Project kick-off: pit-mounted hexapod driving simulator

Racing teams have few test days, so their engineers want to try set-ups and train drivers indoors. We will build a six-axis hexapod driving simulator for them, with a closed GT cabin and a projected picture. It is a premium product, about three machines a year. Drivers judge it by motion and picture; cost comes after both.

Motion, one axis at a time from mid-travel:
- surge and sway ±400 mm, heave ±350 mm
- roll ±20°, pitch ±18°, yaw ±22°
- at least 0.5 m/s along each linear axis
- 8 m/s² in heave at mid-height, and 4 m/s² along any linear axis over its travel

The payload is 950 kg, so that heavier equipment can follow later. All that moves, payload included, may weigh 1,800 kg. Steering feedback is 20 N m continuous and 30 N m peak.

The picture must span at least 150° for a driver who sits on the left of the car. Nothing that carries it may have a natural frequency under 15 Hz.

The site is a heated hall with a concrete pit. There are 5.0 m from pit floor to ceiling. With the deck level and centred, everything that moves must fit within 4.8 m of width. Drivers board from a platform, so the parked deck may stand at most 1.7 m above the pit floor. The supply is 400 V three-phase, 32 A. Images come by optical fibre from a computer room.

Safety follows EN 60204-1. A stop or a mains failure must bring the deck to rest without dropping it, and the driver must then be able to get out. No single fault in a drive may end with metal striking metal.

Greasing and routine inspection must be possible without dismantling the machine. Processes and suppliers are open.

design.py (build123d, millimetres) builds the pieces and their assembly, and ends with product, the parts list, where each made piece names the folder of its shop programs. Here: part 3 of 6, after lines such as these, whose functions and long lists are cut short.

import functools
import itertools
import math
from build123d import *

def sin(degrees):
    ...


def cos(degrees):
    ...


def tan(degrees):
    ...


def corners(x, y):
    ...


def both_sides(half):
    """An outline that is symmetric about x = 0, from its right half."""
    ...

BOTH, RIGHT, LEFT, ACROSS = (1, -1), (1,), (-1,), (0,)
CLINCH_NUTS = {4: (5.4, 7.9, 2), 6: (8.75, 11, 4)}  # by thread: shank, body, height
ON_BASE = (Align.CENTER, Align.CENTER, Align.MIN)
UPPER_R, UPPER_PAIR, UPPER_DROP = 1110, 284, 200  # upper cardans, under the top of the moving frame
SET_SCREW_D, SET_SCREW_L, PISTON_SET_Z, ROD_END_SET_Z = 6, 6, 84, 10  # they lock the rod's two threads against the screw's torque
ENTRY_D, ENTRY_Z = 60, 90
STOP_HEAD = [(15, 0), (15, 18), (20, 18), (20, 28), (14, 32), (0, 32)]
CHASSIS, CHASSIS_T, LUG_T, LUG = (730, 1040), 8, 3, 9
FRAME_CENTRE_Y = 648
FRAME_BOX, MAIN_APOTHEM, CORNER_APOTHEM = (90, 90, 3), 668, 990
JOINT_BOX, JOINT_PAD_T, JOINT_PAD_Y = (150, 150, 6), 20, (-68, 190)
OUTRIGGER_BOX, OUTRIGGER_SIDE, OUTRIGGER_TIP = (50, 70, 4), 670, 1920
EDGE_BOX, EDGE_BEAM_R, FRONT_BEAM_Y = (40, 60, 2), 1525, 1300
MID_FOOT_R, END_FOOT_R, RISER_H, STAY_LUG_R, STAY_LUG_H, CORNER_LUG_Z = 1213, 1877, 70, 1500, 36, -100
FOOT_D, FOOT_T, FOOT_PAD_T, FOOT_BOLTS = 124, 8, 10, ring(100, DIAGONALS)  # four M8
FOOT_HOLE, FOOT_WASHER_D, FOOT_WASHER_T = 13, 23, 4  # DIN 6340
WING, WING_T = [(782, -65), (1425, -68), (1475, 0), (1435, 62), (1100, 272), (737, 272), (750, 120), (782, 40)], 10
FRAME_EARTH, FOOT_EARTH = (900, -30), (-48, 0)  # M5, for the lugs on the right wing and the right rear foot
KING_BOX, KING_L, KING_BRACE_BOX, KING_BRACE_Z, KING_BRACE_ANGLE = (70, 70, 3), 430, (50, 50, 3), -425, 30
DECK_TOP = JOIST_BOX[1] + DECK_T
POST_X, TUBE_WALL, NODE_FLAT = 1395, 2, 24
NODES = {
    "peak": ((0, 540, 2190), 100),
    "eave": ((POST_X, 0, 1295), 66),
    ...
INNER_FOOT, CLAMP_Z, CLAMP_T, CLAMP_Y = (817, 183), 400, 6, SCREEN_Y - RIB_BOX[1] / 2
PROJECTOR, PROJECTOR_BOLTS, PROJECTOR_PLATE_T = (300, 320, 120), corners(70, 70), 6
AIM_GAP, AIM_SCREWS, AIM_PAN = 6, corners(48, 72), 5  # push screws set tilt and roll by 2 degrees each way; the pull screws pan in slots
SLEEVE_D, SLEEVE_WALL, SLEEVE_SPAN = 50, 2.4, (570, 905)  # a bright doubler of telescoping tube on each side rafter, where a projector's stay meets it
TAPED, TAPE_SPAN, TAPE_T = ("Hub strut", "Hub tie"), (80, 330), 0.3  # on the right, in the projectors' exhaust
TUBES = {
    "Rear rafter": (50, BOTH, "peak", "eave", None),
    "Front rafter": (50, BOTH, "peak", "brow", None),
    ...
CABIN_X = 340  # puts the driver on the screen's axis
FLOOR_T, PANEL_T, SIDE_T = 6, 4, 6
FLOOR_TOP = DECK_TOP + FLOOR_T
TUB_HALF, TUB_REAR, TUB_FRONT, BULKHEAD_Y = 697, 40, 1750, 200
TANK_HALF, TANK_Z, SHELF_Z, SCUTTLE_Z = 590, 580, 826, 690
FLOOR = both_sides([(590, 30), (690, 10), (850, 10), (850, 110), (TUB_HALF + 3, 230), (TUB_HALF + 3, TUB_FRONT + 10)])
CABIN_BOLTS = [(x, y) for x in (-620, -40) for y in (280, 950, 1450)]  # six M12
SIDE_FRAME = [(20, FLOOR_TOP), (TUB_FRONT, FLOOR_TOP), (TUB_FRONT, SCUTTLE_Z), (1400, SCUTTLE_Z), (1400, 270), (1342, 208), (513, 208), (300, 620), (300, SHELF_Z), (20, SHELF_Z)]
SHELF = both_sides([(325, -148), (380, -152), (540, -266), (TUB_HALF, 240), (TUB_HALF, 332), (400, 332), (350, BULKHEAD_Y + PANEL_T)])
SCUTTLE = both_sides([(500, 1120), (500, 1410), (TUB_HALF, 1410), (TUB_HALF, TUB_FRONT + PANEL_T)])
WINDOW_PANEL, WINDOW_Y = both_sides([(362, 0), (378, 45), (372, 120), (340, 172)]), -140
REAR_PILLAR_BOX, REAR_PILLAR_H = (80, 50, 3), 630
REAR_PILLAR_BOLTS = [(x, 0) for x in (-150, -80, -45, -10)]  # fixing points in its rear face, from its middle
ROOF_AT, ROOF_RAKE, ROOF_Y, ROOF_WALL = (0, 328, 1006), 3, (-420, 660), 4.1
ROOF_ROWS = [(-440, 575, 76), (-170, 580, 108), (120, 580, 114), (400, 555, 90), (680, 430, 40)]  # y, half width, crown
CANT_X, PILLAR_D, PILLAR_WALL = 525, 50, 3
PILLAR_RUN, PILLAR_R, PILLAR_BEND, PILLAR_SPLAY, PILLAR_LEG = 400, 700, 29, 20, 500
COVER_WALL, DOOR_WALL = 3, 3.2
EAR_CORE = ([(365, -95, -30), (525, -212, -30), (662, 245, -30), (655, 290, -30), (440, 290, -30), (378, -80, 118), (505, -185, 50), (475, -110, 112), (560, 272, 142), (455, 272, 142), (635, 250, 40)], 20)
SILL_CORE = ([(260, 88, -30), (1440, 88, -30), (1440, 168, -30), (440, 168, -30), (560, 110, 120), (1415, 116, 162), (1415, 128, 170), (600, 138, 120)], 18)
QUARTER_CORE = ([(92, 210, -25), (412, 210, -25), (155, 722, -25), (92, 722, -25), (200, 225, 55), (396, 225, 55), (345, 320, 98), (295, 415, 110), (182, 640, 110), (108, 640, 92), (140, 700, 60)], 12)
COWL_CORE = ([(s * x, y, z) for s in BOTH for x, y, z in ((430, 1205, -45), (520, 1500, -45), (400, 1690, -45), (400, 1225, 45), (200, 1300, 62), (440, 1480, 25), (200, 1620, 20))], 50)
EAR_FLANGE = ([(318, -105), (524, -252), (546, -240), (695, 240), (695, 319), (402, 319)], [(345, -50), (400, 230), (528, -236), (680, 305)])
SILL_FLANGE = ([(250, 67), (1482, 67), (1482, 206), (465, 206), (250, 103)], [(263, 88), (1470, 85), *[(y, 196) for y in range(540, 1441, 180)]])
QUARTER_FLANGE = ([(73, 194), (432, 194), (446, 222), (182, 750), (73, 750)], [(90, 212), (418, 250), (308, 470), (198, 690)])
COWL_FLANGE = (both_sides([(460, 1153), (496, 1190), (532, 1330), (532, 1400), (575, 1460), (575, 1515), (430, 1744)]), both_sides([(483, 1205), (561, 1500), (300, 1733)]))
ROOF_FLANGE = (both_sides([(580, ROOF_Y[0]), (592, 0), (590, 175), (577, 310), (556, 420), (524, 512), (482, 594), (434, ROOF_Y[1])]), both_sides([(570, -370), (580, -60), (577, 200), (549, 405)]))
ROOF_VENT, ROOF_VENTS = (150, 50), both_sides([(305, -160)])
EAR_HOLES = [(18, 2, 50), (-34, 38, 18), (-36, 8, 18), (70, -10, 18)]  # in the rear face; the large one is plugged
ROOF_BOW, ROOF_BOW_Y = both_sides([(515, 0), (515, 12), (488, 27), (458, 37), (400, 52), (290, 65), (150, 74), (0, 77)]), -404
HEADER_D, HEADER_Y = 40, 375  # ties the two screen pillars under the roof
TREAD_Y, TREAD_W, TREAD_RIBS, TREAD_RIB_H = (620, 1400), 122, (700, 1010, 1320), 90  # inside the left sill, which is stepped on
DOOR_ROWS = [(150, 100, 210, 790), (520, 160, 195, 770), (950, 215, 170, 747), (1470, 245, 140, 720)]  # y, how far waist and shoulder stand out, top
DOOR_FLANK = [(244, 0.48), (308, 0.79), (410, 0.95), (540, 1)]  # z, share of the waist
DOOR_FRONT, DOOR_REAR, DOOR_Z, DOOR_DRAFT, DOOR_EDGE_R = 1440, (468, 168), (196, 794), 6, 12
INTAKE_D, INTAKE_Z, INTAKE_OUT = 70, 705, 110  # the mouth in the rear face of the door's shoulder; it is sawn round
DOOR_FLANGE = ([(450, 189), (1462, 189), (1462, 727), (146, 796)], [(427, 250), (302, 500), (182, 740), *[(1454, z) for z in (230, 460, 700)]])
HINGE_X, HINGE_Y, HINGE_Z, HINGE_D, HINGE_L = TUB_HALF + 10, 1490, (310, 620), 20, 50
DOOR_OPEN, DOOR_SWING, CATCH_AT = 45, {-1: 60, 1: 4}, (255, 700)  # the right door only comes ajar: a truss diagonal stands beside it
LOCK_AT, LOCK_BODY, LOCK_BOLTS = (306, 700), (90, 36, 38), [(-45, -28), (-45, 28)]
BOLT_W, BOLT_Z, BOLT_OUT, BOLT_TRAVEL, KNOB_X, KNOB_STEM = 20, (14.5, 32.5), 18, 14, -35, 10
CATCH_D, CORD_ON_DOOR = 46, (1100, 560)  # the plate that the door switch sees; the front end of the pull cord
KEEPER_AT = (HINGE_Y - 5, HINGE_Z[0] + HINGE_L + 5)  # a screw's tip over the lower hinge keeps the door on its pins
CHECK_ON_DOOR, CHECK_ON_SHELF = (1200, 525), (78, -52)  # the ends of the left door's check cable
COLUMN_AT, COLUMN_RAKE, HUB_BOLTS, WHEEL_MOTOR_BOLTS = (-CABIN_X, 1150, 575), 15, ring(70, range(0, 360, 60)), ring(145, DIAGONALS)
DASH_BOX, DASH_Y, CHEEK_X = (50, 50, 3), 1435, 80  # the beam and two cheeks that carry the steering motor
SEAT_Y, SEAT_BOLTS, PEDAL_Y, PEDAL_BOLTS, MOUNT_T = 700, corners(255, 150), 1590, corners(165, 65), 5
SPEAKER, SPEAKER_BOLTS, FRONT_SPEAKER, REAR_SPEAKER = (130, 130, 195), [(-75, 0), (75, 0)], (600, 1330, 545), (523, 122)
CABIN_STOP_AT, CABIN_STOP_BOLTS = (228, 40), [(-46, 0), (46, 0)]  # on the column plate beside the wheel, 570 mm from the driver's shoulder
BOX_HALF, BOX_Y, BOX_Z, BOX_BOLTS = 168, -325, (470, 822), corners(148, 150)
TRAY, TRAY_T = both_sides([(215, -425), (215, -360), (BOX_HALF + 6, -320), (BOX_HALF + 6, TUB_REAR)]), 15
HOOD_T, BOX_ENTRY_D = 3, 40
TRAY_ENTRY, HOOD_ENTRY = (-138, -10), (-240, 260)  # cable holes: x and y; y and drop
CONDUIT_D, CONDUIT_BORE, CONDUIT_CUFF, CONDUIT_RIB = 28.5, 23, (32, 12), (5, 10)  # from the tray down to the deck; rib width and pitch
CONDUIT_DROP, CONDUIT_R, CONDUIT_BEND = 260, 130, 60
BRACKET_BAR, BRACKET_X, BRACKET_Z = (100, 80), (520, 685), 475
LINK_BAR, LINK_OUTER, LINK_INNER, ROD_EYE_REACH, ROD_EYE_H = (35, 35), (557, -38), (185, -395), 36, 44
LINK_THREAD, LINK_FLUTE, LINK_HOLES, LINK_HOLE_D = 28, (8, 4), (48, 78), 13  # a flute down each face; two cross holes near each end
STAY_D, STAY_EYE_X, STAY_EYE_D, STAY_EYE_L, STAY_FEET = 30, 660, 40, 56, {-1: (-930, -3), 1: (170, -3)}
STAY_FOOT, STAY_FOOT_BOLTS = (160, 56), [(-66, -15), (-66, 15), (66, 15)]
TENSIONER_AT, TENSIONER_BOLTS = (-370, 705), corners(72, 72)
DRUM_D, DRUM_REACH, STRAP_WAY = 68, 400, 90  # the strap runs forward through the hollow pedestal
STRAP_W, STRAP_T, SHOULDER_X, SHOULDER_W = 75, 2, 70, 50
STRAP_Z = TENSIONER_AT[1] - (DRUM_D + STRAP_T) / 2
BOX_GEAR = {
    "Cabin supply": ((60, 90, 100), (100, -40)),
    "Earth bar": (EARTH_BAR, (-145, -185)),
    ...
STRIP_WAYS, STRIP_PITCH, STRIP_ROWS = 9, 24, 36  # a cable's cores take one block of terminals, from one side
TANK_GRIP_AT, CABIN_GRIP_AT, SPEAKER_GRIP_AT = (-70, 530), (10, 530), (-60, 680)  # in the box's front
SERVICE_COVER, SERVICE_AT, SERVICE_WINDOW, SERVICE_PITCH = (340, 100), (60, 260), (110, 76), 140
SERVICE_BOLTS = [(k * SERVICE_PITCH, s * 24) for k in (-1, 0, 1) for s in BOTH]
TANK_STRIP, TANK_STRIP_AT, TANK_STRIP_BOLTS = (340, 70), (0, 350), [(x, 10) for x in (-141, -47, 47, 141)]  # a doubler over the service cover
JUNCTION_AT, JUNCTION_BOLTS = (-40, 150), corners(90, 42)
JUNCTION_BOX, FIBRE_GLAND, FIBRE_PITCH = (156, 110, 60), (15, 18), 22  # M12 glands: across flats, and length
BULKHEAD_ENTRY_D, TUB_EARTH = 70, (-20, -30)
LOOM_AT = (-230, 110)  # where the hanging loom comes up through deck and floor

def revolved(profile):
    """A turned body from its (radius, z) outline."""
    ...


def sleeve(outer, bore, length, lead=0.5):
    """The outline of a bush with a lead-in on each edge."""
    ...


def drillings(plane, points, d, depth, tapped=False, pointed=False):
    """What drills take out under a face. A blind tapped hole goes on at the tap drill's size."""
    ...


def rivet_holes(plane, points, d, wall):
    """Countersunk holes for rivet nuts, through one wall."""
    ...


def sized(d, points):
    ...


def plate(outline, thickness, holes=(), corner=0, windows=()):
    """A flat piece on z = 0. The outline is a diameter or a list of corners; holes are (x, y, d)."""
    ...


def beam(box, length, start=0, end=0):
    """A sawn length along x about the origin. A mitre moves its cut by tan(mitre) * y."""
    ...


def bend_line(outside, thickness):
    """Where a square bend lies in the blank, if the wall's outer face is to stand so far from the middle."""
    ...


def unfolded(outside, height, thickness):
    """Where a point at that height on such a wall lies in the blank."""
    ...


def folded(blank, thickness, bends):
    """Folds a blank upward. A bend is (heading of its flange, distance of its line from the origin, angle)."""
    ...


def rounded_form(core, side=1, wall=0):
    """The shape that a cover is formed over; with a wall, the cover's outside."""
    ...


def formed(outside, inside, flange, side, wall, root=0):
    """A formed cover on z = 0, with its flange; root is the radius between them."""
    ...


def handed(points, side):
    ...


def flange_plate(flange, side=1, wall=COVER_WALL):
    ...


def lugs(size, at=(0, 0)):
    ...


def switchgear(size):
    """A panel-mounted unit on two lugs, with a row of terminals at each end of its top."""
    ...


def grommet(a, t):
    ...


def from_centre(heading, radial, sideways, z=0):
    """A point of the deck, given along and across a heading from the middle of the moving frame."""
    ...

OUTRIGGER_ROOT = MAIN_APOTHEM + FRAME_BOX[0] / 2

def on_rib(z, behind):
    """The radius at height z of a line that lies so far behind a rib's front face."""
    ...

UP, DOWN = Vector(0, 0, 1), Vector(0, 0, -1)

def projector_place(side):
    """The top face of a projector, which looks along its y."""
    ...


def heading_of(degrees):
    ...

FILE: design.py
FACES = {  # flat faces on which tubes end: a point on the right side, and the face's normal
    "rear foot": (Vector(POST_X, 0, WING_T + FOOT_T), UP),
    "inner foot": (Vector(*INNER_FOOT, WING_T + FOOT_T), UP),
    "middle foot": (from_centre(30, MID_FOOT_R, -OUTRIGGER_SIDE, FOOT_PAD_T + FOOT_T), UP),
    "side foot": (from_centre(30, END_FOOT_R, -OUTRIGGER_SIDE, RISER_H + FOOT_PAD_T + FOOT_T), UP),
    "front foot": (from_centre(30, END_FOOT_R, OUTRIGGER_SIDE, RISER_H + FOOT_PAD_T + FOOT_T), UP),
    **{name: (top.origin, top.z_dir) for name, side in (("side projector", 1), ("middle projector", 0)) for top in [Plane(projector_place(side)).offset(PROJECTOR_PLATE_T)]},
    **{name: ((projector_place(side) * Pos(*at, PROJECTOR_PLATE_T)).position, Plane(projector_place(side)).z_dir)
       for name, side, at in (("middle plate", 0, (0, -52)), ("outer plate", 1, (48, 0)), ("inner plate", 1, (-48, 0)))},
    "clamp front": (Vector(on_rib(CLAMP_Z, 44), CLAMP_Y, CLAMP_Z), heading_of(90)),
    "clamp back": (Vector(on_rib(CLAMP_Z, 30), CLAMP_Y - CLAMP_T, CLAMP_Z + 12), heading_of(270)),
    "clamp low": (Vector(on_rib(CLAMP_Z, 30), CLAMP_Y - CLAMP_T, CLAMP_Z - 40), heading_of(270)),
    "king post": (Vector(KING_BOX[0] / 2, FRAME_CENTRE_Y - MAIN_APOTHEM, -490), heading_of(0)),
    "main beam inside": (from_centre(30, MAIN_APOTHEM - FRAME_BOX[0] / 2, -520, -FRAME_BOX[1] / 2), heading_of(210)),
    "main beam outside": (from_centre(30, OUTRIGGER_ROOT, -560, -20), heading_of(30)),
    "edge beam": (from_centre(30, EDGE_BEAM_R - EDGE_BOX[0] / 2, 560, -20), heading_of(210)),
    "outrigger lug": (from_centre(30, STAY_LUG_R - OUTRIGGER_BOX[1] / 2, -OUTRIGGER_SIDE, -88), heading_of(210)),
    "corner lug": (from_centre(330, UPPER_R + JOINT_BOX[1] / 2 + RISER_H / 2, OUTRIGGER_BOX[0] / 2, -105), heading_of(60)),
}
BRACES = {
    "Keel brace": (40, BOTH, "king post", "main beam inside", [(0, 0, -200)]),
    "Plan brace": (40, BOTH, "main beam outside", "edge beam", [(0, 0, -200)]),  # the left one carries the walking panel
    "Outrigger stay": (25, BOTH, "outrigger lug", "corner lug", [(0, 0, -200)]),
}
MEMBERS = TUBES | BRACES


def flipped(point, side):
    x, y, z = point
    return Vector(side * x, y, z)


def end_point(end, side):
    if isinstance(end, str):
        return flipped((NODES | FACES)[end][0], side)
    start, finish = tube_line(end[0], side)
    return start + (finish - start).normalized() * end[1]


def tube_ends(name, side):
    _, sides, first, second, _ = MEMBERS[name]
    return (first, side), (second, -side if sides == ACROSS else side)


def tube_line(name, side):
    return [end_point(*end) for end in tube_ends(name, side)]


def on_sleeve(end):
    return end[0] == "Side rafter" and SLEEVE_SPAN[0] < end[1] < SLEEVE_SPAN[1]


def tube_seats(name, side):
    """For each end: the plane that it is sawn on (or None), and the tubes that it is notched for, as (point, direction, diameter)."""
    d, line, seats = MEMBERS[name][0], tube_line(name, side), []
    for (end, hand), here, there in zip(tube_ends(name, side), line, reversed(line)):
        inward, cut, mates = (there - here).normalized(), None, []
        if end in FACES:
            cut = (here, flipped(FACES[end][1], hand))
        elif end in NODES:
            ball = NODES[end][1] / 2
            cut = (here + inward * math.sqrt(ball**2 - (d / 2 - TUBE_WALL) ** 2), inward)
            mates = node_mates(name, end, hand, inward)
        else:
            mates = [(end[0], hand)]
        ways = [(b - a).normalized() for a, b in (tube_line(*mate) for mate in mates)]
        seats.append((cut, [(here, way * math.copysign(1, way.dot(inward)), SLEEVE_D if on_sleeve(end) else TUBES[mate[0]][0]) for way, mate in zip(ways, mates)]))
    return seats


def node_mates(name, node, side, inward):
    """The earlier tubes that leave the same node at so small an angle that this one must be notched for them."""
    mates, ways = [], []
    for other in list(TUBES)[: list(TUBES).index(name)]:
        line = tube_line(other, side)
        for end, here, there in zip(tube_ends(other, side), line, reversed(line)):
            if end == (node, side):
                room = sum(math.degrees(math.asin(TUBES[n][0] / NODES[node][1])) for n in (name, other))
                angle = (there - here).get_angle(inward)
                behind = any(max(way.get_angle(inward), way.get_angle(there - here)) < angle for way in ways)
                if angle < room - 4 and not behind:
                    mates.append((other, side))
                    ways.append(there - here)
    return mates


def tube_plane(line, seats):
    """A tube lies along x from its first end; z is in the plane of its first notch or mitre."""
    along = (line[1] - line[0]).normalized()
    leans = [way for _, mates in seats for _, way, _ in mates] + [cut[1] for cut, _ in seats if cut] + [Vector(0, 1, 0)]
    lean = next(v for v in leans if v.cross(along).length > 1e-3)
    return Plane(line[0], along, lean - along * lean.dot(along))


def tube_data(name, side=1):
    return MEMBERS[name][0], tube_line(name, side), tube_seats(name, side)


def tube(name, side=1):
    return notched(*tube_data(name, side))


def notched(d, line, seats):
    """A round tube, sawn and notched to sit on what it joins."""
    plane, (a, b) = tube_plane(line, seats), line
    with BuildPart() as member:
        over = [d if cut else 0 for cut, _ in seats]
        with BuildSketch(Plane.YZ.offset(-over[0])):
            Circle(d / 2)
            Circle(d / 2 - TUBE_WALL, mode=Mode.SUBTRACT)
        extrude(amount=(b - a).length + sum(over))
        for cut, mates in seats:
            if cut:
                split(bisect_by=seen_from(plane, *cut), keep=Keep.TOP)
            for point, way, size in mates:
                with Locations(seen_from(plane, point, way)):
                    Cylinder(size / 2, 500, mode=Mode.SUBTRACT)
    return member.part


def seen_from(plane, point, way):
    origin = plane.to_local_coords(point)
    return Plane(origin, z_dir=plane.to_local_coords(point + way) - origin)


def foot_places(side):
    """Each foot's underside, turned so that its tube leans between the screws."""
    places = {}
    for name, (_, sides, _, end, _) in TUBES.items():
        if side in sides and isinstance(end, str) and end.endswith("foot"):
            top, foot = tube_line(name, side)
            places[end] = Pos(foot - UP * FOOT_T) * Rot(0, 0, math.degrees(math.atan2(top.Y - foot.Y, top.X - foot.X)))
    return places


def make_rear_rafter():
    return tube("Rear rafter")


def make_front_rafter():
    return tube("Front rafter")


def make_side_rafter_right():
    return tube("Side rafter")


def make_side_rafter_left():
    return tube("Side rafter", -1)


def make_inner_rafter():
    return tube("Inner rafter")


def make_crown_post():
    return tube("Crown post")


def make_rear_eave():
    return tube("Rear eave")


def make_rear_post():
    return tube("Rear post")


def make_side_post():
    return tube("Side post")


def make_front_tie():
    return tube("Front tie")


def make_collar():
    return tube("Collar")


def make_projector_bar():
    return tube("Projector bar")


def make_brow_tie():
    return tube("Brow tie")


def make_hanger_tie():
    return tube("Hanger tie")


def make_side_eave():
    return tube("Side eave")


def make_gable_strut():
    return tube("Gable strut")


def make_hub_strut_right():
    return tube("Hub strut")


def make_hub_strut_left():
    return tube("Hub strut", -1)


def make_hub_tie():
    return tube("Hub tie")


def make_under_web_a():
    return tube("Under web A")


def make_under_web_b():
    return tube("Under web B")


def make_hip_strut():
    return tube("Hip strut")


def make_hip_tie():
    return tube("Hip tie")


def make_hub_stay():
    return tube("Hub stay")


def make_top_web_a():
    return tube("Top web A")


def make_top_web_b():
    return tube("Top web B")


def make_top_web_c():
    return tube("Top web C")


def make_top_web_d():
    return tube("Top web D")


def make_top_web_e():
    return tube("Top web E")


def make_front_web_a():
    return tube("Front web A")


def make_front_web_b():
    return tube("Front web B")


def make_front_web_c():
    return tube("Front web C")


def make_under_web_c():
    return tube("Under web C")


def make_brow_strut_right():
    return tube("Brow strut")


def make_brow_strut_left():
    return tube("Brow strut", -1)


def make_front_strut_right():
    return tube("Front strut")


def make_front_strut_left():
    return tube("Front strut", -1)


def make_side_diagonal():
    return tube("Side diagonal")


def make_screen_knee_right():
    return tube("Screen knee")


def make_screen_knee_left():
    return tube("Screen knee", -1)


def make_screen_diagonal_right():
    return tube("Screen diagonal")


def make_screen_diagonal_left():
    return tube("Screen diagonal", -1)


def make_rear_diagonal():
    return tube("Rear diagonal", -1)


def make_door_brace():
    return tube("Door brace")


def make_upper_door_stay():
    return tube("Upper door stay")


def make_lower_door_stay():
    return tube("Lower door stay")


def make_side_hanger_right():
    return tube("Side hanger")


def make_side_hanger_left():
    return tube("Side hanger", -1)


def make_middle_stay():
    return tube("Middle stay")


def make_middle_hanger():
    return tube("Middle hanger")


def make_outer_stay_right():
    return tube("Outer stay")


def make_outer_stay_left():
    return tube("Outer stay", -1)


def make_inner_stay_right():
    return tube("Inner stay")


def make_inner_stay_left():
    return tube("Inner stay", -1)


def make_rafter_sleeve():
    return plate(SLEEVE_D, SLEEVE_SPAN[1] - SLEEVE_SPAN[0], [(0, 0, SLEEVE_D - 2 * SLEEVE_WALL)])


def make_heat_tape():
    d = TUBES[TAPED[0]][0]
    return plate(d + 2 * TAPE_T, TAPE_SPAN[1] - TAPE_SPAN[0], [(0, 0, d)])


def make_keel_brace_right():
    return tube("Keel brace")


def make_keel_brace_left():
    return tube("Keel brace", -1)


def make_plan_brace():
    return tube("Plan brace")


def make_outrigger_stay_right():
    return tube("Outrigger stay")


def make_outrigger_stay_left():
    return tube("Outrigger stay", -1)


def node_ball(d):
    """The flat that parting off leaves looks into a tube, or stands on the screen's rail."""
    with BuildPart() as ball:
        Sphere(d / 2)
        split(bisect_by=Plane.XY.offset(-math.sqrt(d**2 - NODE_FLAT**2) / 2), keep=Keep.TOP)
    return ball.part


def make_peak_node():
    return node_ball(NODES["peak"][1])


def make_eave_node():
    return node_ball(NODES["eave"][1])


def make_node():
    return node_ball(NODES["side"][1])


def make_post_foot():
    return plate(FOOT_D, FOOT_T, [(0, 0, 9), (*FOOT_EARTH, 5), *sized(FOOT_HOLE, FOOT_BOLTS)])


def make_foot_washer():
    return plate(FOOT_WASHER_D, FOOT_WASHER_T, [(0, 0, 8.4)])


GUSSET_T, GUSSET_Y = 4, -18


def make_post_gusset():
    """From the corner between post and eave: x along the eave, y down the post."""
    with BuildPart() as gusset:
        with BuildSketch():
            with BuildLine():
                Polyline((10, 330), (0, 330), (0, 16), (16, 0), (300, 0), (300, 10))
                RadiusArc((300, 10), (10, 330), 345)
            make_face()
        extrude(amount=GUSSET_T, dir=(0, 0, 1))
    return gusset.part


GABLE_ANGLE = (end_point("peak", 1) - end_point("eave", 1)).get_angle(Vector(-1, 0, 0))


def make_gable_gusset():
    """Fills the corner between the rear eave and a rear rafter: x along the eave from the node."""
    r = TUBES["Rear eave"][0] / 2
    toe = r / tan(GABLE_ANGLE / 2)
    return plate([(toe + 12, r), (toe + 150, r), (toe + 125, r + 38), (toe + 140 * cos(GABLE_ANGLE), r + 140 * sin(GABLE_ANGLE)), (toe + 12, r + 12 * tan(GABLE_ANGLE))], GUSSET_T)


def make_projector_plate():
    radius = math.hypot(*PROJECTOR_BOLTS[0])
    with BuildPart() as mount:
        add(plate(corners(90, 90), PROJECTOR_PLATE_T, sized(6, AIM_SCREWS), 12))
        with BuildSketch():
            with PolarLocations(radius, 4, 45):
                SlotCenterToCenter(2 * radius * tan(AIM_PAN), 7, rotation=90)
        extrude(amount=PROJECTOR_PLATE_T, mode=Mode.SUBTRACT)
    return mount.part


def make_projector():
    """Hung upside down from z = 0; the lens looks along y."""
    w, d, h = PROJECTOR
    with BuildPart() as projector:
        Box(w, d, h, align=(Align.CENTER, Align.CENTER, Align.MAX))
        fillet(projector.edges().filter_by(Axis.Z), 40)
        chamfer(projector.edges().group_by(Axis.Z)[0], 18)
        add(Plane((50, d / 2, -h / 2 + 5), z_dir=(0, 1, 0)).location * revolved([(0, 0), (42, 0), (46, 50), (40, 50), (36, 40), (0, 44)]))
        with Locations((0, -d / 2, -45)):  # the socket panel
            Box(190, 10, 45, mode=Mode.SUBTRACT)
        with Locations(*[(s * w / 2, y, -55) for s in BOTH for y in range(-80, 81, 20)]):  # vents
            Box(6, 8, 60, mode=Mode.SUBTRACT)
        add(drillings(Plane.XY, PROJECTOR_BOLTS, 6, 12), mode=Mode.SUBTRACT)
    return projector.part


# ======== Cabin
INSIDE_HALF = TUB_HALF - SIDE_T


def shifted(points, x, y):
    return [(x + u, y + v) for u, v in points]


def make_floor_pan():
    holes = sized(13, CABIN_BOLTS) + [(*LOOM_AT, ENTRY_D)] + sized(9, shifted(SEAT_BOLTS, -CABIN_X, SEAT_Y) + shifted(PEDAL_BOLTS, -CABIN_X, PEDAL_Y))
    return plate(FLOOR, FLOOR_T, holes, 5)

def make_side_frame():
    return plate(SIDE_FRAME, SIDE_T, [(*CATCH_AT, 12), (*KEEPER_AT, 8), *sized(4, SILL_FLANGE[1] + QUARTER_FLANGE[1])], 4)


def tank_wall_blank():
    """Its y is the height, and its x points to the left."""
    holes = sized(4, handed(shifted(SERVICE_BOLTS, *SERVICE_AT) + shifted(TANK_STRIP_BOLTS, *TANK_STRIP_AT), -1) + shifted(JUNCTION_BOLTS, *JUNCTION_AT))
    holes += sized(ENTRY_D, [JUNCTION_AT, *handed([TANK_GRIP_AT, CABIN_GRIP_AT], -1)])
    windows = [shifted(corners(SERVICE_WINDOW[0] / 2, SERVICE_WINDOW[1] / 2), s * SERVICE_PITCH / 2 - SERVICE_AT[0], SERVICE_AT[1]) for s in BOTH]
    blank = plate(both_sides([(TANK_HALF + 138, FLOOR_TOP), (TANK_HALF + 138, TANK_Z)]), PANEL_T, holes, windows=windows)
    return blank, PANEL_T, [(0, TANK_HALF, 45), (180, TANK_HALF, 45)]


def make_tank_wall():
    return folded(*tank_wall_blank())


def make_tank_top():
    outline = both_sides([(TANK_HALF + 2, TUB_REAR), (INSIDE_HALF, TUB_REAR + INSIDE_HALF - TANK_HALF - 2), (INSIDE_HALF, BULKHEAD_Y)])
    return plate(outline, PANEL_T, [hole for s in BOTH for hole in sized(4, shifted(SPEAKER_BOLTS, s * REAR_SPEAKER[0], REAR_SPEAKER[1]))])


def make_seat_bulkhead():
    holes = sized(9, shifted(TENSIONER_BOLTS, *TENSIONER_AT)) + [(-JUNCTION_AT[0], JUNCTION_AT[1], BULKHEAD_ENTRY_D)] + sized(120, both_sides([(REAR_SPEAKER[0], TANK_Z + 100)]))
    return plate(both_sides([(INSIDE_HALF, FLOOR_TOP), (INSIDE_HALF, SHELF_Z)]), PANEL_T, holes, windows=[shifted(corners(55, 15), TENSIONER_AT[0], STRAP_Z)])


def make_front_bulkhead():
    return plate(both_sides([(TUB_HALF, FLOOR_TOP), (TUB_HALF, SCUTTLE_Z)]), PANEL_T)


def make_parcel_shelf():
    return plate(SHELF, PANEL_T, sized(4, both_sides(EAR_FLANGE[1])), 8)


DISPLAY_AT, DISPLAY_BOLTS = (-CABIN_X, 1137), [(-115, 0), (115, 0)]


def make_scuttle():
    return plate(SCUTTLE, PANEL_T, sized(4, shifted(DISPLAY_BOLTS, *DISPLAY_AT) + COWL_FLANGE[1]), 4)


def make_window_panel():
    return plate(WINDOW_PANEL, PANEL_T, corner=10)


def make_rear_pillar():
    with BuildPart() as pillar:
        add(beam(REAR_PILLAR_BOX, REAR_PILLAR_H))
        add(rivet_holes(Plane.XY.offset(REAR_PILLAR_BOX[1] / 2), REAR_PILLAR_BOLTS, 6, REAR_PILLAR_BOX[2]), mode=Mode.SUBTRACT)
    return pillar.part


HOOP_H = ROOF_AT[2] - PANEL_T / cos(ROOF_RAKE) - SIDE_T * tan(ROOF_RAKE) - SHELF_Z - PANEL_T


def make_roll_hoop():
    return plate(both_sides([(440, HOOP_H - 45), (510, 0), (685, 0), (565, HOOP_H)]), SIDE_T, corner=4)


def make_cant_strip():
    edge = shifted(ROOF_FLANGE[0][:6], -CANT_X, 0)
    return plate([(-45, ROOF_Y[0]), *edge, (-45, edge[-1][1])], PANEL_T, sized(4, shifted(ROOF_FLANGE[1][:4], -CANT_X, 0)), 5)


def pillar_path():
    """Along x, then bent toward y."""
    with BuildLine() as path:
        run = Line((0, 0), (PILLAR_RUN, 0))
        bend = JernArc(run @ 1, run % 1, PILLAR_R, PILLAR_BEND)
        Line(bend @ 1, bend @ 1 + (bend % 1) * PILLAR_LEG)
    return path.wire()


def make_screen_pillar():
    with BuildPart() as pillar:
        with BuildSketch(Plane.YZ):
            Circle(PILLAR_D / 2)
            Circle(PILLAR_D / 2 - PILLAR_WALL, mode=Mode.SUBTRACT)
        sweep(path=pillar_path())
    return pillar.part


ROOF_PLACE = Pos(ROOF_AT) * Rot(ROOF_RAKE, 0, 0)


def pillar_place(side):
    return ROOF_PLACE * Plane((side * CANT_X, 1, -PANEL_T - PILLAR_D / 2), (0, 1, 0), (-cos(PILLAR_SPLAY), 0, -side * sin(PILLAR_SPLAY))).location


def pillar_foot_plane(side):
    """Square to the pillar's lower end, with x level and y upward."""
    path = pillar_place(side) * pillar_path()
    return Plane(path @ 1, UP.cross(path % 1), path % 1)


def make_pillar_foot():
    end = pillar_foot_plane(1).offset(SIDE_T)
    drop = (end.origin.Z - SCUTTLE_Z - PANEL_T) / end.y_dir.Z
    return plate(both_sides([(36, -drop), (30, 30)]), SIDE_T, corner=4)


def roof_form():
    """The roof's tool, which runs on 20 past the trimmed edges."""
    arch = ((-1, 0), (-0.85, 0.5), (-0.5, 0.88), (0, 1), (0.5, 0.88), (0.85, 0.5), (1, 0))
    with BuildPart() as form:
        for y, half, crown in ROOF_ROWS:
            with BuildSketch(Plane.XZ.offset(-y)):
                with BuildLine():
                    line = Spline([(u * half, (crown + 20) * v - 20) for u, v in arch])
                    Polyline(line @ 1, (half, -30), (-half, -30), line @ 0)
                make_face()
        loft()
    return form.part


def make_roof():
    with BuildPart() as roof:
        add(flange_plate(ROOF_FLANGE, wall=ROOF_WALL))
        add(roof_form(), mode=Mode.SUBTRACT)
        thicken(roof_form().faces().sort_by(Axis.Z)[-1], ROOF_WALL)
        with Locations((0, sum(ROOF_Y) / 2, 0)):
            Box(2 * TUB_HALF, ROOF_Y[1] - ROOF_Y[0], 300, align=ON_BASE, mode=Mode.INTERSECT)
        with Locations(*ROOF_VENTS):
            add(roof_vent(), mode=Mode.SUBTRACT)
    return roof.part


def roof_vent():
    return plate(corners(ROOF_VENT[0] / 2, ROOF_VENT[1] / 2), 200, corner=12)


def make_roof_bow():
    return plate(ROOF_BOW, SIDE_T)


def header_data():
    line = [Vector(s * CANT_X, HEADER_Y, -PANEL_T - PILLAR_D / 2) for s in BOTH]
    return HEADER_D, line, [(None, [(end, Vector(0, 1, 0), PILLAR_D)]) for end in line]


def make_screen_header():
    return notched(*header_data())


SILL_FALL = math.degrees(math.atan2(SILL_CORE[0][2][1] - SILL_CORE[0][6][1], SILL_CORE[0][6][2] - SILL_CORE[0][2][2]))
TREAD_Z = SILL_CORE[0][2][1] + SILL_CORE[0][2][2] * tan(SILL_FALL) + (SILL_CORE[1] - 0.5 - SIDE_T) / cos(SILL_FALL)  # where its underside meets the side frame


def make_sill_tread():
    return plate([(TREAD_Y[0], 0), (TREAD_Y[1], 0), (TREAD_Y[1], TREAD_W + 45), (TREAD_Y[0], TREAD_W)], SIDE_T, corner=3)


def make_tread_rib():
    tip = -TREAD_W * sin(SILL_FALL)
    return plate([(0, 0), (0, -TREAD_RIB_H), (TREAD_W * cos(SILL_FALL), tip - 15), (TREAD_W * cos(SILL_FALL), tip)], SIDE_T)


def cover(core, flange, side=1, root=0):
    return formed(rounded_form(core, side, COVER_WALL), rounded_form(core, side), flange, side, COVER_WALL, root)


def ear_face(side):
    """The outside of an ear's rear face, with y up."""
    points, radius = EAR_CORE
    low, high, tip = (flipped(points[k], side) for k in (0, 5, 6))
    normal = (tip - low).cross(high - low).normalized() * side
    return Plane((low + high + tip) / 3 + normal * (radius + COVER_WALL), UP.cross(normal), normal)


def ear(side):
    with BuildPart() as pod:
        add(cover(EAR_CORE, EAR_FLANGE, side))
        for x, y, d in EAR_HOLES:
            add(drillings(ear_face(side).offset(1), [(side * x, y)], d, COVER_WALL + 2), mode=Mode.SUBTRACT)
    return pod.part


def make_ear_plug():
    r, under = EAR_HOLES[0][2] / 2, -COVER_WALL - 0.5
    return revolved([(0, 1), (r - 1.5, 1), (r - 1.5, under - 4), (r - 0.5, under - 4), (r + 0.6, under), (r, under), (r, 0), (r + 6, 0), (r + 5, 3), (r - 4, 6), (0, 7)])


def make_ear_right():
    return ear(1)


def make_ear_left():
    return ear(-1)


def make_sill_right():
    return cover(SILL_CORE, SILL_FLANGE, 1)


def make_sill_left():
    return cover(SILL_CORE, SILL_FLANGE, -1)


def make_quarter_panel_right():
    return cover(QUARTER_CORE, QUARTER_FLANGE, 1)


def make_quarter_panel_left():
    return cover(QUARTER_CORE, QUARTER_FLANGE, -1)


def make_dash_cowl():
    return cover(COWL_CORE, COWL_FLANGE, root=COVER_WALL)


@functools.cache
def door_form(side, wall=0):
    """The door skin's tool: x along the cabin, y up, z outward."""
    with BuildPart() as form:
        if side < 0:
            add(door_form(1, wall).mirror(Plane.YZ))
        elif wall:
            add(door_form(1))
            offset(amount=wall, kind=Kind.ARC)
        else:
            for y, waist, shoulder, top in DOOR_ROWS:
                with BuildSketch(Plane.YZ.offset(y)):
                    with BuildLine():
                        line = Spline((DOOR_Z[0] + 4, -15), *[(z, share * waist) for z, share in DOOR_FLANK], (top - 125, (waist + shoulder) / 2 + 10), (top - 70, shoulder), (top - 26, shoulder / 2), (top, -15))
                        Line(line @ 1, line @ 0)
                    make_face()
            loft()
            rear = Vector(DOOR_Z[1] - DOOR_Z[0], DOOR_REAR[0] - DOOR_REAR[1]).normalized()
            for origin, normal in (((DOOR_REAR[0], DOOR_Z[0]), rear), ((DOOR_FRONT, 0), Vector(-1, 0))):
                split(bisect_by=Plane(origin, z_dir=normal - UP * tan(DOOR_DRAFT)), keep=Keep.TOP)
            fillet([edge for edge in form.edges() if (edge @ 0.5).Z > 0], DOOR_EDGE_R)
    return form.part


def intake_face(side):
    """The outside of a door skin's rear face, at the middle of its intake."""
    low, high = Vector(DOOR_REAR[0], DOOR_Z[0]), Vector(DOOR_REAR[1], DOOR_Z[1])
    inward = (high - low).cross(UP).normalized()
    normal = (UP * tan(DOOR_DRAFT) - inward).normalized()
    middle = low + (high - low) * ((INTAKE_Z - low.Y) / (high.Y - low.Y)) + (UP + inward * tan(DOOR_DRAFT)) * INTAKE_OUT
    return Plane(flipped(middle + normal * DOOR_WALL, side), z_dir=flipped(normal, side))


def door_skin(side):
    with BuildPart() as skin:
        add(formed(door_form(side, DOOR_WALL), door_form(side), DOOR_FLANGE, side, DOOR_WALL, root=DOOR_WALL))
        add(drillings(intake_face(side).offset(1), [(0, 0)], INTAKE_D, DOOR_WALL + 2), mode=Mode.SUBTRACT)
    return skin.part


def make_door_skin_right():
    return door_skin(1)


def make_door_skin_left():
    return door_skin(-1)


def door_panel(side):
    """Its tail runs on past the hinges, and meets the side frame when the door is fully open."""
    tail = HINGE_Y + (HINGE_X - TUB_HALF - PANEL_T / 2 * cos(DOOR_SWING[side])) / sin(DOOR_SWING[side])
    barrel, clear = HINGE_Y - HINGE_D / 2 + 0.5, HINGE_Y - HINGE_D / 2 - 3
    notches = [point for z in HINGE_Z for point in ((tail, z - HINGE_L - 35), (clear, z - HINGE_L - 35), (clear, z + 2), (barrel, z + 2), (barrel, z + HINGE_L), (tail, z + HINGE_L))]
    heel, _, nose, shoulder = DOOR_FLANGE[0]
    nuts = [(LOCK_AT[0] - u, LOCK_AT[1] + v) for u, v in LOCK_BOLTS] + [CHECK_ON_DOOR, CORD_ON_DOOR] * (side < 0)
    return plate([heel, (tail, heel[1]), *notches, (tail, SCUTTLE_Z - 4), (nose[0], SCUTTLE_Z - 4), nose, shoulder],
                 PANEL_T, sized(CLINCH_NUTS[6][0], nuts) + sized(4, DOOR_FLANGE[1]), windows=[shifted(corners(90, 22), 760, 600)])


def make_door_panel_right():
    return door_panel(1)


def make_door_panel_left():
    return door_panel(-1)


def make_hinge_pin_half():
    return revolved([(0, -HINGE_L), (HINGE_D / 2 - 3, -HINGE_L), (HINGE_D / 2, 4 - HINGE_L), (HINGE_D / 2, 0), (5, 0), (5, 29), (4, 30), (0, 30)])


def make_hinge_socket_half():
    r = HINGE_D / 2 - 0.5
    return revolved([(5.1, 0), (r, 0), (r, HINGE_L - 1), (r - 1, HINGE_L), (0, HINGE_L), (0, 32), (5.1, 32)])


def make_door_lock():
    """On the door's inner face, z = 0; x points to the rear."""
    (length, w, h), (low, high) = LOCK_BODY, BOLT_Z
    with BuildPart() as lock:
        add(plate(shifted(corners(length / 2, LOCK_BOLTS[1][1] + LUG), -length / 2, 0), LUG_T, sized(6.6, LOCK_BOLTS), 8))
        Box(length, w, h, align=(Align.MAX, Align.CENTER, Align.MIN))
        with Locations((0, 0, (low + high) / 2)):
            Box(2 * length - 10, BOLT_W + 0.2, high - low + 0.2, mode=Mode.SUBTRACT)
        with Locations((KNOB_X - BOLT_TRAVEL / 2, 0, high)):
            Box(KNOB_STEM + BOLT_TRAVEL, KNOB_STEM + 1, h, align=ON_BASE, mode=Mode.SUBTRACT)
    return lock.part


def make_door_bolt():
    """Its bevel of 40 degrees rides over the side frame's edge as the door shuts."""
    (low, high), tail = BOLT_Z, KNOB_X - 20
    with BuildPart() as bolt:
        with BuildSketch(Plane.XZ):
            Polygon((tail, low), (BOLT_OUT, low), (BOLT_OUT, low + 1.5), (BOLT_OUT - (high - low - 1.5) * tan(40), high), (tail, high), align=None)
        extrude(amount=BOLT_W / 2, both=True)
        with Locations((KNOB_X, 0, high)):
            Box(KNOB_STEM, KNOB_STEM, 16, align=ON_BASE)
            add(revolved([(0, 14), (9, 14), (14, 20), (14, 26), (10, 29), (0, 29)]))
    return bolt.part


def make_check_eye():
    return plate([(-8, -8), (30, -5), (30, 5), (-8, 8)], LUG_T, [(0, 0, 6.4)], 4)


def make_catch_plate():
    return plate(CATCH_D, HINGE_X - PANEL_T / 2 - TUB_HALF)


# ---- behind the cabin
def make_box_tray():
    screws = [lug for size, at in BOX_GEAR.values() for lug in lugs(size, at)] + [TUB_EARTH]
    return plate(TRAY, TRAY_T, sized(12, both_sides([LINK_INNER])) + sized(5, screws) + [(*TRAY_ENTRY, BOX_ENTRY_D)], 8)


def make_box_front():
    """Closes the box above the tank."""
    return plate(both_sides([(BOX_HALF, TANK_Z + PANEL_T), (BOX_HALF, BOX_Z[1])]), PANEL_T, [(*SPEAKER_GRIP_AT, ENTRY_D)])


def make_tensioner_drive():
    return switchgear(BOX_GEAR["Tensioner drive"][0])


def make_cabin_interface():
    return switchgear(BOX_GEAR["Cabin interface"][0])


def make_cabin_supply():
    return switchgear(BOX_GEAR["Cabin supply"][0])


def make_terminal_strip():
    w, d, h = size = BOX_GEAR["Terminal strip"][0]
    with BuildPart() as strip:
        add(plate(corners(17.5, d / 2 + 2 * LUG), LUG_T, sized(5.5, lugs(size))))  # its rail, EN 60715
        with GridLocations(0, STRIP_PITCH, 1, STRIP_WAYS):
            Box(w, STRIP_PITCH - 2, h, align=ON_BASE)
    return strip.part


def conduit_path():
    """Down from the top of its cuff, then bent toward x."""
    with BuildLine(Plane.XZ) as path:
        Line((0, 0), (0, -CONDUIT_DROP))
        CenterArc((CONDUIT_R, -CONDUIT_DROP), CONDUIT_R, 180, CONDUIT_BEND)
    return path.wire()


def make_conduit():
    path, (cuff, cuff_l), (rib, pitch) = conduit_path(), CONDUIT_CUFF, CONDUIT_RIB
    with BuildPart() as conduit:
        with BuildSketch():
            Circle(CONDUIT_BORE / 2 + 1)
            Circle(CONDUIT_BORE / 2, mode=Mode.SUBTRACT)
        sweep(path=path)
        with Locations((0, 0, -cuff_l)):
            add(revolved(sleeve(cuff, CONDUIT_BORE + 0.5, cuff_l)))
        with Locations(*[Plane(path @ (along / path.length), z_dir=path % (along / path.length)) for along in range(cuff_l + rib, int(path.length) - rib, pitch)]):
            add(plate(CONDUIT_D, rib, [(0, 0, CONDUIT_BORE + 1)]))
    return conduit.part


def box_hood_blank():
    """Top and left side of the rear box; the top lies on z = 0."""
    end = unfolded(BOX_HALF, BOX_Z[1] - BOX_Z[0], HOOD_T)
    blank = plate([(end, BOX_Y), (end, TUB_REAR), (-BOX_HALF, TUB_REAR), (-BOX_HALF, BOX_Y)], HOOD_T, [(unfolded(BOX_HALF, HOOD_ENTRY[1], HOOD_T), HOOD_ENTRY[0], BOX_ENTRY_D)])
    return blank, HOOD_T, [(0, bend_line(BOX_HALF, HOOD_T), 90)]


def make_box_hood():
    return folded(*box_hood_blank())


def make_box_side():
    return plate([(BOX_Y, BOX_Z[0]), (TUB_REAR, BOX_Z[0]), (TUB_REAR, BOX_Z[1] - HOOD_T), (BOX_Y, BOX_Z[1] - HOOD_T)], HOOD_T)


def make_tray_grommet():
    return grommet(BOX_ENTRY_D / 2, TRAY_T)


def make_bulkhead_grommet():
    return grommet(BULKHEAD_ENTRY_D / 2, PANEL_T)


def make_box_grommet():
    return grommet(BOX_ENTRY_D / 2, HOOD_T)


BOX_FACE = corners(BOX_HALF, (BOX_Z[1] - BOX_Z[0]) / 2)


def make_box_frame():
    return plate(BOX_FACE, 8, sized(8, BOX_BOLTS), 8, [corners(130, 135)])


def make_box_cover():
    return plate(both_sides([(BOX_HALF + 2, -166), (BOX_HALF + 2, 186)]), PANEL_T, sized(9, BOX_BOLTS), 22)


def make_stay_bracket():
    """Along x about its middle; the left one is the right one turned over."""
    middle, (w, h) = sum(BRACKET_X) / 2, BRACKET_BAR
    with BuildPart() as bracket:
        add(beam(BRACKET_BAR, BRACKET_X[1] - BRACKET_X[0]))
        add(drillings(Plane.XY.offset(h / 2), [(LINK_OUTER[0] - middle, LINK_OUTER[1] - TUB_REAR + w / 2)], 12, h), mode=Mode.SUBTRACT)
        add(drillings(Plane.XZ.offset(w / 2), [(STAY_EYE_X - middle, 0)], 12, LINK_THREAD, tapped=True), mode=Mode.SUBTRACT)
    return bracket.part


EAR_STRUT_BOX, EAR_STRUT_LEAN, BRACKET_TOP = (30, 50, 2), 18, BRACKET_Z + BRACKET_BAR[1] / 2


def make_shelf_strut():
    return beam(EAR_STRUT_BOX, (SHELF_Z - BRACKET_TOP) / cos(EAR_STRUT_LEAN), EAR_STRUT_LEAN, EAR_STRUT_LEAN)


def link_line(side):
    return flipped((*LINK_INNER, BOX_Z[0] + ROD_EYE_H / 2), side), flipped((*LINK_OUTER, BRACKET_TOP + ROD_EYE_H / 2), side)


LINK_L = (link_line(1)[1] - link_line(1)[0]).length - 2 * ROD_EYE_REACH


def link_section():
    half, (w, depth) = LINK_BAR[0] / 2, LINK_FLUTE
    face = [Vector(half, -half), Vector(half, -w / 2), Vector(half - depth, -w / 2), Vector(half - depth, w / 2), Vector(half, w / 2)]
    return [tuple(point.rotate(Axis.Z, angle))[:2] for angle in range(0, 360, 90) for point in face]


def link_holes():
    return [(s * (LINK_L / 2 - inset), 0) for s in BOTH for inset in LINK_HOLES]


def make_rear_link():
    with BuildPart() as link:
        with BuildSketch(Plane.YZ):
            Polygon(*link_section(), align=None)
        extrude(amount=LINK_L / 2, both=True)
        for s in BOTH:
            add(drillings(Plane((s * LINK_L / 2, 0, 0), z_dir=(s, 0, 0)), [(0, 0)], 12, LINK_THREAD, tapped=True), mode=Mode.SUBTRACT)
        add(drillings(Plane.XZ.offset(LINK_BAR[0] / 2), link_holes(), LINK_HOLE_D, LINK_BAR[0]), mode=Mode.SUBTRACT)
    return link.part


def make_link_eye():
    """A male rod end M12 with its lock nut; the shank lies along x."""
    with BuildPart() as eye:
        Cylinder(16, 12)
        with BuildSketch(Plane.YZ.offset(14)):
            Circle(5.99)
        extrude(amount=ROD_EYE_REACH + 8)
        with BuildSketch(Plane.YZ.offset(ROD_EYE_REACH)):
            RegularPolygon(9, 6, major_radius=False)
        extrude(amount=-6)
        Sphere(11.15, mode=Mode.SUBTRACT)
    return eye.part


def make_link_ball():
    """The rod end's ball with its two misalignment spacers."""
    with BuildPart() as ball:
        Sphere(11.1)
        Cylinder(7.6, ROD_EYE_H)
        Cylinder(6.05, ROD_EYE_H, mode=Mode.SUBTRACT)
    return ball.part


STAY_EYE = sleeve(STAY_EYE_D, 13, STAY_EYE_L, 1)


def make_stay_eye():
    return revolved(STAY_EYE)


def make_stay_foot():
    return plate(corners(STAY_FOOT[0] / 2, STAY_FOOT[1] / 2), FOOT_T, sized(9, STAY_FOOT_BOLTS), 10)


def stay_line(side):
    return Vector(side * STAY_EYE_X, TUB_REAR - BRACKET_BAR[0] - STAY_EYE_L / 2, BRACKET_Z), Vector(*STAY_FEET[side], DECK_TOP + FOOT_T)


def stay_seats(side):
    eye, foot = stay_line(side)
    return [(None, [(eye, Vector(0, 1, 0), STAY_EYE_D)]), ((foot, UP), [])]


def make_cabin_stay_right():
    return notched(STAY_D, stay_line(1), stay_seats(1))


def make_cabin_stay_left():
    return notched(STAY_D, stay_line(-1), stay_seats(-1))


def make_service_cover():
    return plate(corners(SERVICE_COVER[0] / 2, SERVICE_COVER[1] / 2), PANEL_T, sized(4.5, SERVICE_BOLTS), 8)


def make_tank_strip():
    return plate(corners(TANK_STRIP[0] / 2, TANK_STRIP[1] / 2), PANEL_T, sized(4.5, TANK_STRIP_BOLTS), 8)


def make_junction_box():
    """The video trunk comes in at its back; a fibre for each projector leaves by a gland."""
    (w, h, depth), (flats, length) = JUNCTION_BOX, FIBRE_GLAND
    with BuildPart() as box:
        add(plate(corners(100, 50), LUG_T, sized(4.5, JUNCTION_BOLTS), 6))
        add(plate(corners(w / 2, h / 2), depth, corner=8))
        with BuildSketch(Plane.YZ.offset(w / 2)):
            with Locations((0, depth / 3)), GridLocations(FIBRE_PITCH, 0, 3, 1):
                RegularPolygon(flats / 2, 6, major_radius=False)
        extrude(amount=length)
    return box.part


def make_harness_tensioner():
    """Stands on its flange: pedestal, belt drum between two cheeks, worm gear, servo motor, and the spring-applied brake that locks the drum without power."""
    with BuildPart() as unit:
        add(plate(corners(85, 85), 8, sized(9, TENSIONER_BOLTS), 8))
        Box(110, 110, 330, align=ON_BASE)
        with Locations((0, 0, 330)):
            Box(170, 124, 12, align=ON_BASE)
            with Locations((-79, 0, 0), (79, 0, 0)):
                Box(12, 124, 130, align=ON_BASE)
        Box(STRAP_WAY, STRAP_WAY, DRUM_REACH, align=ON_BASE, mode=Mode.SUBTRACT)
        with Locations((0, 0, DRUM_REACH)):
            Cylinder(DRUM_D / 2, 200, rotation=(0, 90, 0))
        with Locations((70, 0, 460)):
            Box(70, 70, 70, align=ON_BASE)
            Cylinder(30, 170, align=ON_BASE)
            with Locations((0, 0, 125)):
                Cylinder(33, 40, align=ON_BASE)
    return unit.part


# ---- inside the cabin
def make_seat():
    with BuildPart() as seat:
        with BuildSketch(Plane.YZ) as side:
            Polygon((280, 20), (310, 190), (-120, 250), (-215, 620), (-290, 660), (-375, 660), (-240, 20), align=None)
            fillet(side.vertices(), 35)
        extrude(amount=235, both=True)
        with BuildSketch(Plane.YZ) as hollow:
            Polygon((400, 140), (-170, 75), (-330, 720), (400, 720), align=None)
            fillet(hollow.vertices(), 60)
        extrude(amount=190, both=True, mode=Mode.SUBTRACT)
        with BuildSketch(Plane.XY.offset(640)) as head:  # the head restraint and its wings
            Polygon(*both_sides([(150, -362), (175, -160), (135, -160), (105, -310)]), align=None)
            fillet(head.vertices(), 15)
        extrude(amount=190, dir=(0, 0, 1))
        add(plate(corners(270, 175), MOUNT_T, sized(9, SEAT_BOLTS), 10))
        Box(400, 330, 25, align=ON_BASE)
        with Locations(*[(s * SHOULDER_X, -330, STRAP_Z - FLOOR_TOP) for s in BOTH]):  # harness slots
            Box(SHOULDER_W + 16, 120, 24, mode=Mode.SUBTRACT)
    return seat.part


def make_shoulder_straps():
    """One tail on the tensioner's drum; it forks behind the seat, and the two straps hang down its back."""
    drum, fork, slot, fall, tip = (BULKHEAD_Y - DRUM_REACH, TENSIONER_AT[1]), BULKHEAD_Y + 15, SEAT_Y - 385, SEAT_Y - 285, (SEAT_Y - 180, 245)
    with BuildPart() as straps:
        with BuildSketch(Plane.YZ):
            with BuildLine():
                FilletPolyline((drum[0], STRAP_Z), (fall, STRAP_Z), tip, radius=15)
            trace(line_width=STRAP_T)
            with Locations(drum):
                Circle(DRUM_D / 2 + 2 * STRAP_T)
                Circle(DRUM_D / 2, mode=Mode.SUBTRACT)
        extrude(amount=TUB_HALF, dir=(-1, 0, 0))
        with BuildSketch():
            for s in BOTH:
                rows = [(TENSIONER_AT[0], drum[0] - DRUM_D, STRAP_W), (TENSIONER_AT[0], fork, STRAP_W), (s * SHOULDER_X - CABIN_X, slot, SHOULDER_W), (s * SHOULDER_X - CABIN_X, SEAT_Y, SHOULDER_W)]
                Polygon(*[(x + w / 2, y) for x, y, w in rows], *[(x - w / 2, y) for x, y, w in reversed(rows)], align=None)
        extrude(amount=SHELF_Z, dir=(0, 0, 1), mode=Mode.INTERSECT)
    return straps.part


def make_pedal_box():
    with BuildPart() as pedals:
        add(plate(corners(180, 130), MOUNT_T, sized(9, PEDAL_BOLTS), 10))
        with Locations(*[(x, 0, MOUNT_T) for x in (-105, 0, 105)]):
            Box(50, 190, 45, align=ON_BASE)
            with Locations(Pos(0, -70, 20) * Rot(-15, 0, 0)):
                Box(16, 22, 200, align=ON_BASE)
                with Locations((0, -14, 180)):
                    Box(65, 8, 95)
    return pedals.part


COLUMN = Plane(COLUMN_AT, (1, 0, 0), (0, -cos(COLUMN_RAKE), sin(COLUMN_RAKE)))  # z toward the driver, from the motor's flange


def make_column_plate():
    top = (SCUTTLE_Z - COLUMN_AT[2] - 10 * sin(COLUMN_RAKE)) / cos(COLUMN_RAKE)
    x, y = CABIN_STOP_AT
    return plate([(-130, top), (-75, -75), (75, -75), (x + 57, y - 40), (x + 57, top)], 10, [(0, 0, 111), *sized(9, WHEEL_MOTOR_BOLTS), *sized(4, shifted(CABIN_STOP_BOLTS, x, y))], 5)


def make_dash_beam():
    return beam(DASH_BOX, 2 * INSIDE_HALF)


def make_column_cheek():
    """From the column plate, under the dash beam, to the front bulkhead."""
    (_, y, z), near, far, under = COLUMN_AT, DASH_Y - DASH_BOX[0] / 2 - 0.5, DASH_Y + DASH_BOX[0] / 2 + 0.5, SCUTTLE_Z - DASH_BOX[1]
    notch = [(far, SCUTTLE_Z), (far, under), (near, under), (near, SCUTTLE_Z)]
    return plate([(y, z), (far, z), (TUB_FRONT, under), (TUB_FRONT, SCUTTLE_Z), *notch, (y + (SCUTTLE_Z - z) * tan(COLUMN_RAKE), SCUTTLE_Z)], SIDE_T)


def make_wheel_motor_stator():
    with BuildPart() as motor:
        add(Pos(0, 0, -250) * plate(corners(65, 65), 250, corner=12))
        Cylinder(55, 3.5, align=ON_BASE)
        add(revolved([(0, 4), (15.05, 4), (15.05, -19.9), (35.5, -19.9), (35.5, -200.1), (0, -200.1)]), mode=Mode.SUBTRACT)
        add(drillings(Plane.XY, WHEEL_MOTOR_BOLTS, 8, 16), mode=Mode.SUBTRACT)
    return motor.part


def make_wheel_motor_rotor():
    with BuildPart() as rotor:
        add(revolved([(0, -200), (35, -200), (35, -20), (15, -20), (15, 138), (42, 138), (42, 150), (0, 150)]))
        add(drillings(Plane.XY.offset(150), HUB_BOLTS, 5, 12), mode=Mode.SUBTRACT)
    return rotor.part


def make_steering_wheel():
    with BuildPart() as wheel:
        add(plate(both_sides([(18, -148), (25, -45), (148, -18), (148, 18), (40, 45)]), 4, sized(5.5, HUB_BOLTS)))
        with BuildSketch(Plane.XZ):
            with Locations((150, 2)):
                RegularPolygon(16, 12)
        revolve(axis=Axis.Z)
    return wheel.part


def make_display():
    with BuildPart() as display:
        add(plate(corners(125, 12), LUG_T, sized(4.5, DISPLAY_BOLTS), 4))
        Box(200, 24, 110, align=ON_BASE)
        fillet(display.edges().filter_by(Axis.Y).group_by(Axis.Z)[-1], 25)
    return display.part


def make_loudspeaker():
    """It faces -y."""
    w, d, h = SPEAKER
    with BuildPart() as speaker:
        Box(w, d, h, align=ON_BASE)
        fillet(speaker.edges().filter_by(Axis.Y) + speaker.edges().group_by(Axis.Y)[-1], 30)
        add(plate(corners(85, 20), LUG_T, sized(4.5, SPEAKER_BOLTS), 5))
        for z, r in ((68, 48), (155, 22)):
            add(Plane((0, -d / 2, z), z_dir=(0, -1, 0)).location * revolved([(0, 0), (r, 0), (r / 3, -r / 3), (0, -r / 5)]), mode=Mode.SUBTRACT)
    return speaker.part


def make_speaker_shelf():
    reach = INSIDE_HALF - FRONT_SPEAKER[0]
    return plate([(-reach, -70), (reach, -70), (reach, 190), (-reach, 190)], SIDE_T, sized(4, SPEAKER_BOLTS) + [(*CHECK_ON_SHELF, 6)], 5)


def make_cabin_stop_button():
    with BuildPart() as station:
        add(plate(corners(55, 15), LUG_T, sized(4.5, CABIN_STOP_BOLTS), 4))
        add(plate(corners(35, 35), 60, corner=6))
        add(Pos(0, 0, 60) * revolved([(0, 0), *STOP_HEAD]))
    return station.part


# ======== Screws and nuts
def cap_screw(d, length):
    """ISO 4762."""
    head, socket = {3: (5.5, 2.5), 4: (7, 3), 5: (8.5, 4), 6: (10, 5), 8: (13, 6), 10: (16, 8), 12: (18, 10)}[d]
    with BuildPart() as screw:
        add(revolved([(0, -length), (d / 2 - 0.5, -length), (d / 2, 0.5 - length), (d / 2, 0), (head / 2, 0), (head / 2, 0.9 * d), (head / 2 - 0.1 * d, d), (0, d)]))
        with BuildSketch(Plane.XY.offset(d)):
            RegularPolygon(socket / 2, 6, major_radius=False)
        extrude(amount=-0.55 * d, mode=Mode.SUBTRACT)
    return screw.part


def make_screw_m3x6():
    return cap_screw(3, 6)


def make_screw_m4x8():
    return cap_screw(4, 8)


def make_screw_m4x10():
    return cap_screw(4, 10)


def make_screw_m5x10():
    return cap_screw(5, 10)


def make_screw_m5x12():
    return cap_screw(5, 12)


def make_screw_m5x16():
    return cap_screw(5, 16)


def make_screw_m6x12():
    return cap_screw(6, 12)


def make_screw_m6x20():
    return cap_screw(6, 20)


def make_screw_m6x35():
    return cap_screw(6, 35)


def make_screw_m8x12():
    return cap_screw(8, 12)


def make_screw_m8x16():
    return cap_screw(8, 16)


def make_screw_m8x20():
    return cap_screw(8, 20)


def make_screw_m8x25():
    return cap_screw(8, 25)


def make_screw_m8x30():
    return cap_screw(8, 30)


def make_screw_m10x35():
    return cap_screw(10, 35)


def make_screw_m10x45():
    return cap_screw(10, 45)


def make_screw_m12x30():
    return cap_screw(12, 30)


def make_screw_m12x35():
    return cap_screw(12, 35)


def make_screw_m12x60():
    return cap_screw(12, 60)


def make_screw_m12x80():
    return cap_screw(12, 80)


def make_deck_screw():
    """ISO 10642 M6 x 25."""
    with BuildPart() as screw:
        add(revolved([(0, -25), (3, -25), (3, -3.72), (6.72, 0), (0, 0)]))
        with BuildSketch():
            RegularPolygon(2, 6, major_radius=False)
        extrude(amount=-2.4, mode=Mode.SUBTRACT)
    return screw.part


def make_cover_screw():
    """A flanged button head, M4 x 8."""
    with BuildPart() as screw:
        add(revolved([(0, -8), (1.6, -8), (2, -7.6), (2, 0), (4.7, 0), (4.7, 0.8), (3.6, 0.8), (2.9, 1.7), (1.8, 2.2), (0, 2.2)]))
        with BuildSketch(Plane.XY.offset(2.2)):
            RegularPolygon(1.25, 6, major_radius=False)
        extrude(amount=-1.5, mode=Mode.SUBTRACT)
    return screw.part


def make_set_screw():
    """ISO 4026 M6 x 6."""
    r = SET_SCREW_D / 2
    with BuildPart() as screw:
        add(revolved([(0, -SET_SCREW_L), (r - 0.6, -SET_SCREW_L), (r, 0.6 - SET_SCREW_L), (r, 0), (0, 0)]))
        with BuildSketch():
            RegularPolygon(1.5, 6, major_radius=False)
        extrude(amount=-2.3, mode=Mode.SUBTRACT)
    return screw.part


def locking_nut(d, flats, height):
    """ISO 7040, with a nylon insert."""
    with BuildPart() as nut:
        with BuildSketch():
            RegularPolygon(flats / 2, 6, major_radius=False)
            Circle(d / 2, mode=Mode.SUBTRACT)
        extrude(amount=height)
        add(revolved([(d / 2, height), (0.47 * flats, height), (0.4 * flats, height + 0.3 * d), (d / 2, height + 0.3 * d)]))
    return nut.part


def make_nut_m5():
    return locking_nut(5, 8, 4.7)


def make_nut_m8():
    return locking_nut(8, 13, 6.8)


def make_nut_m12():
    return locking_nut(12, 18, 10.8)
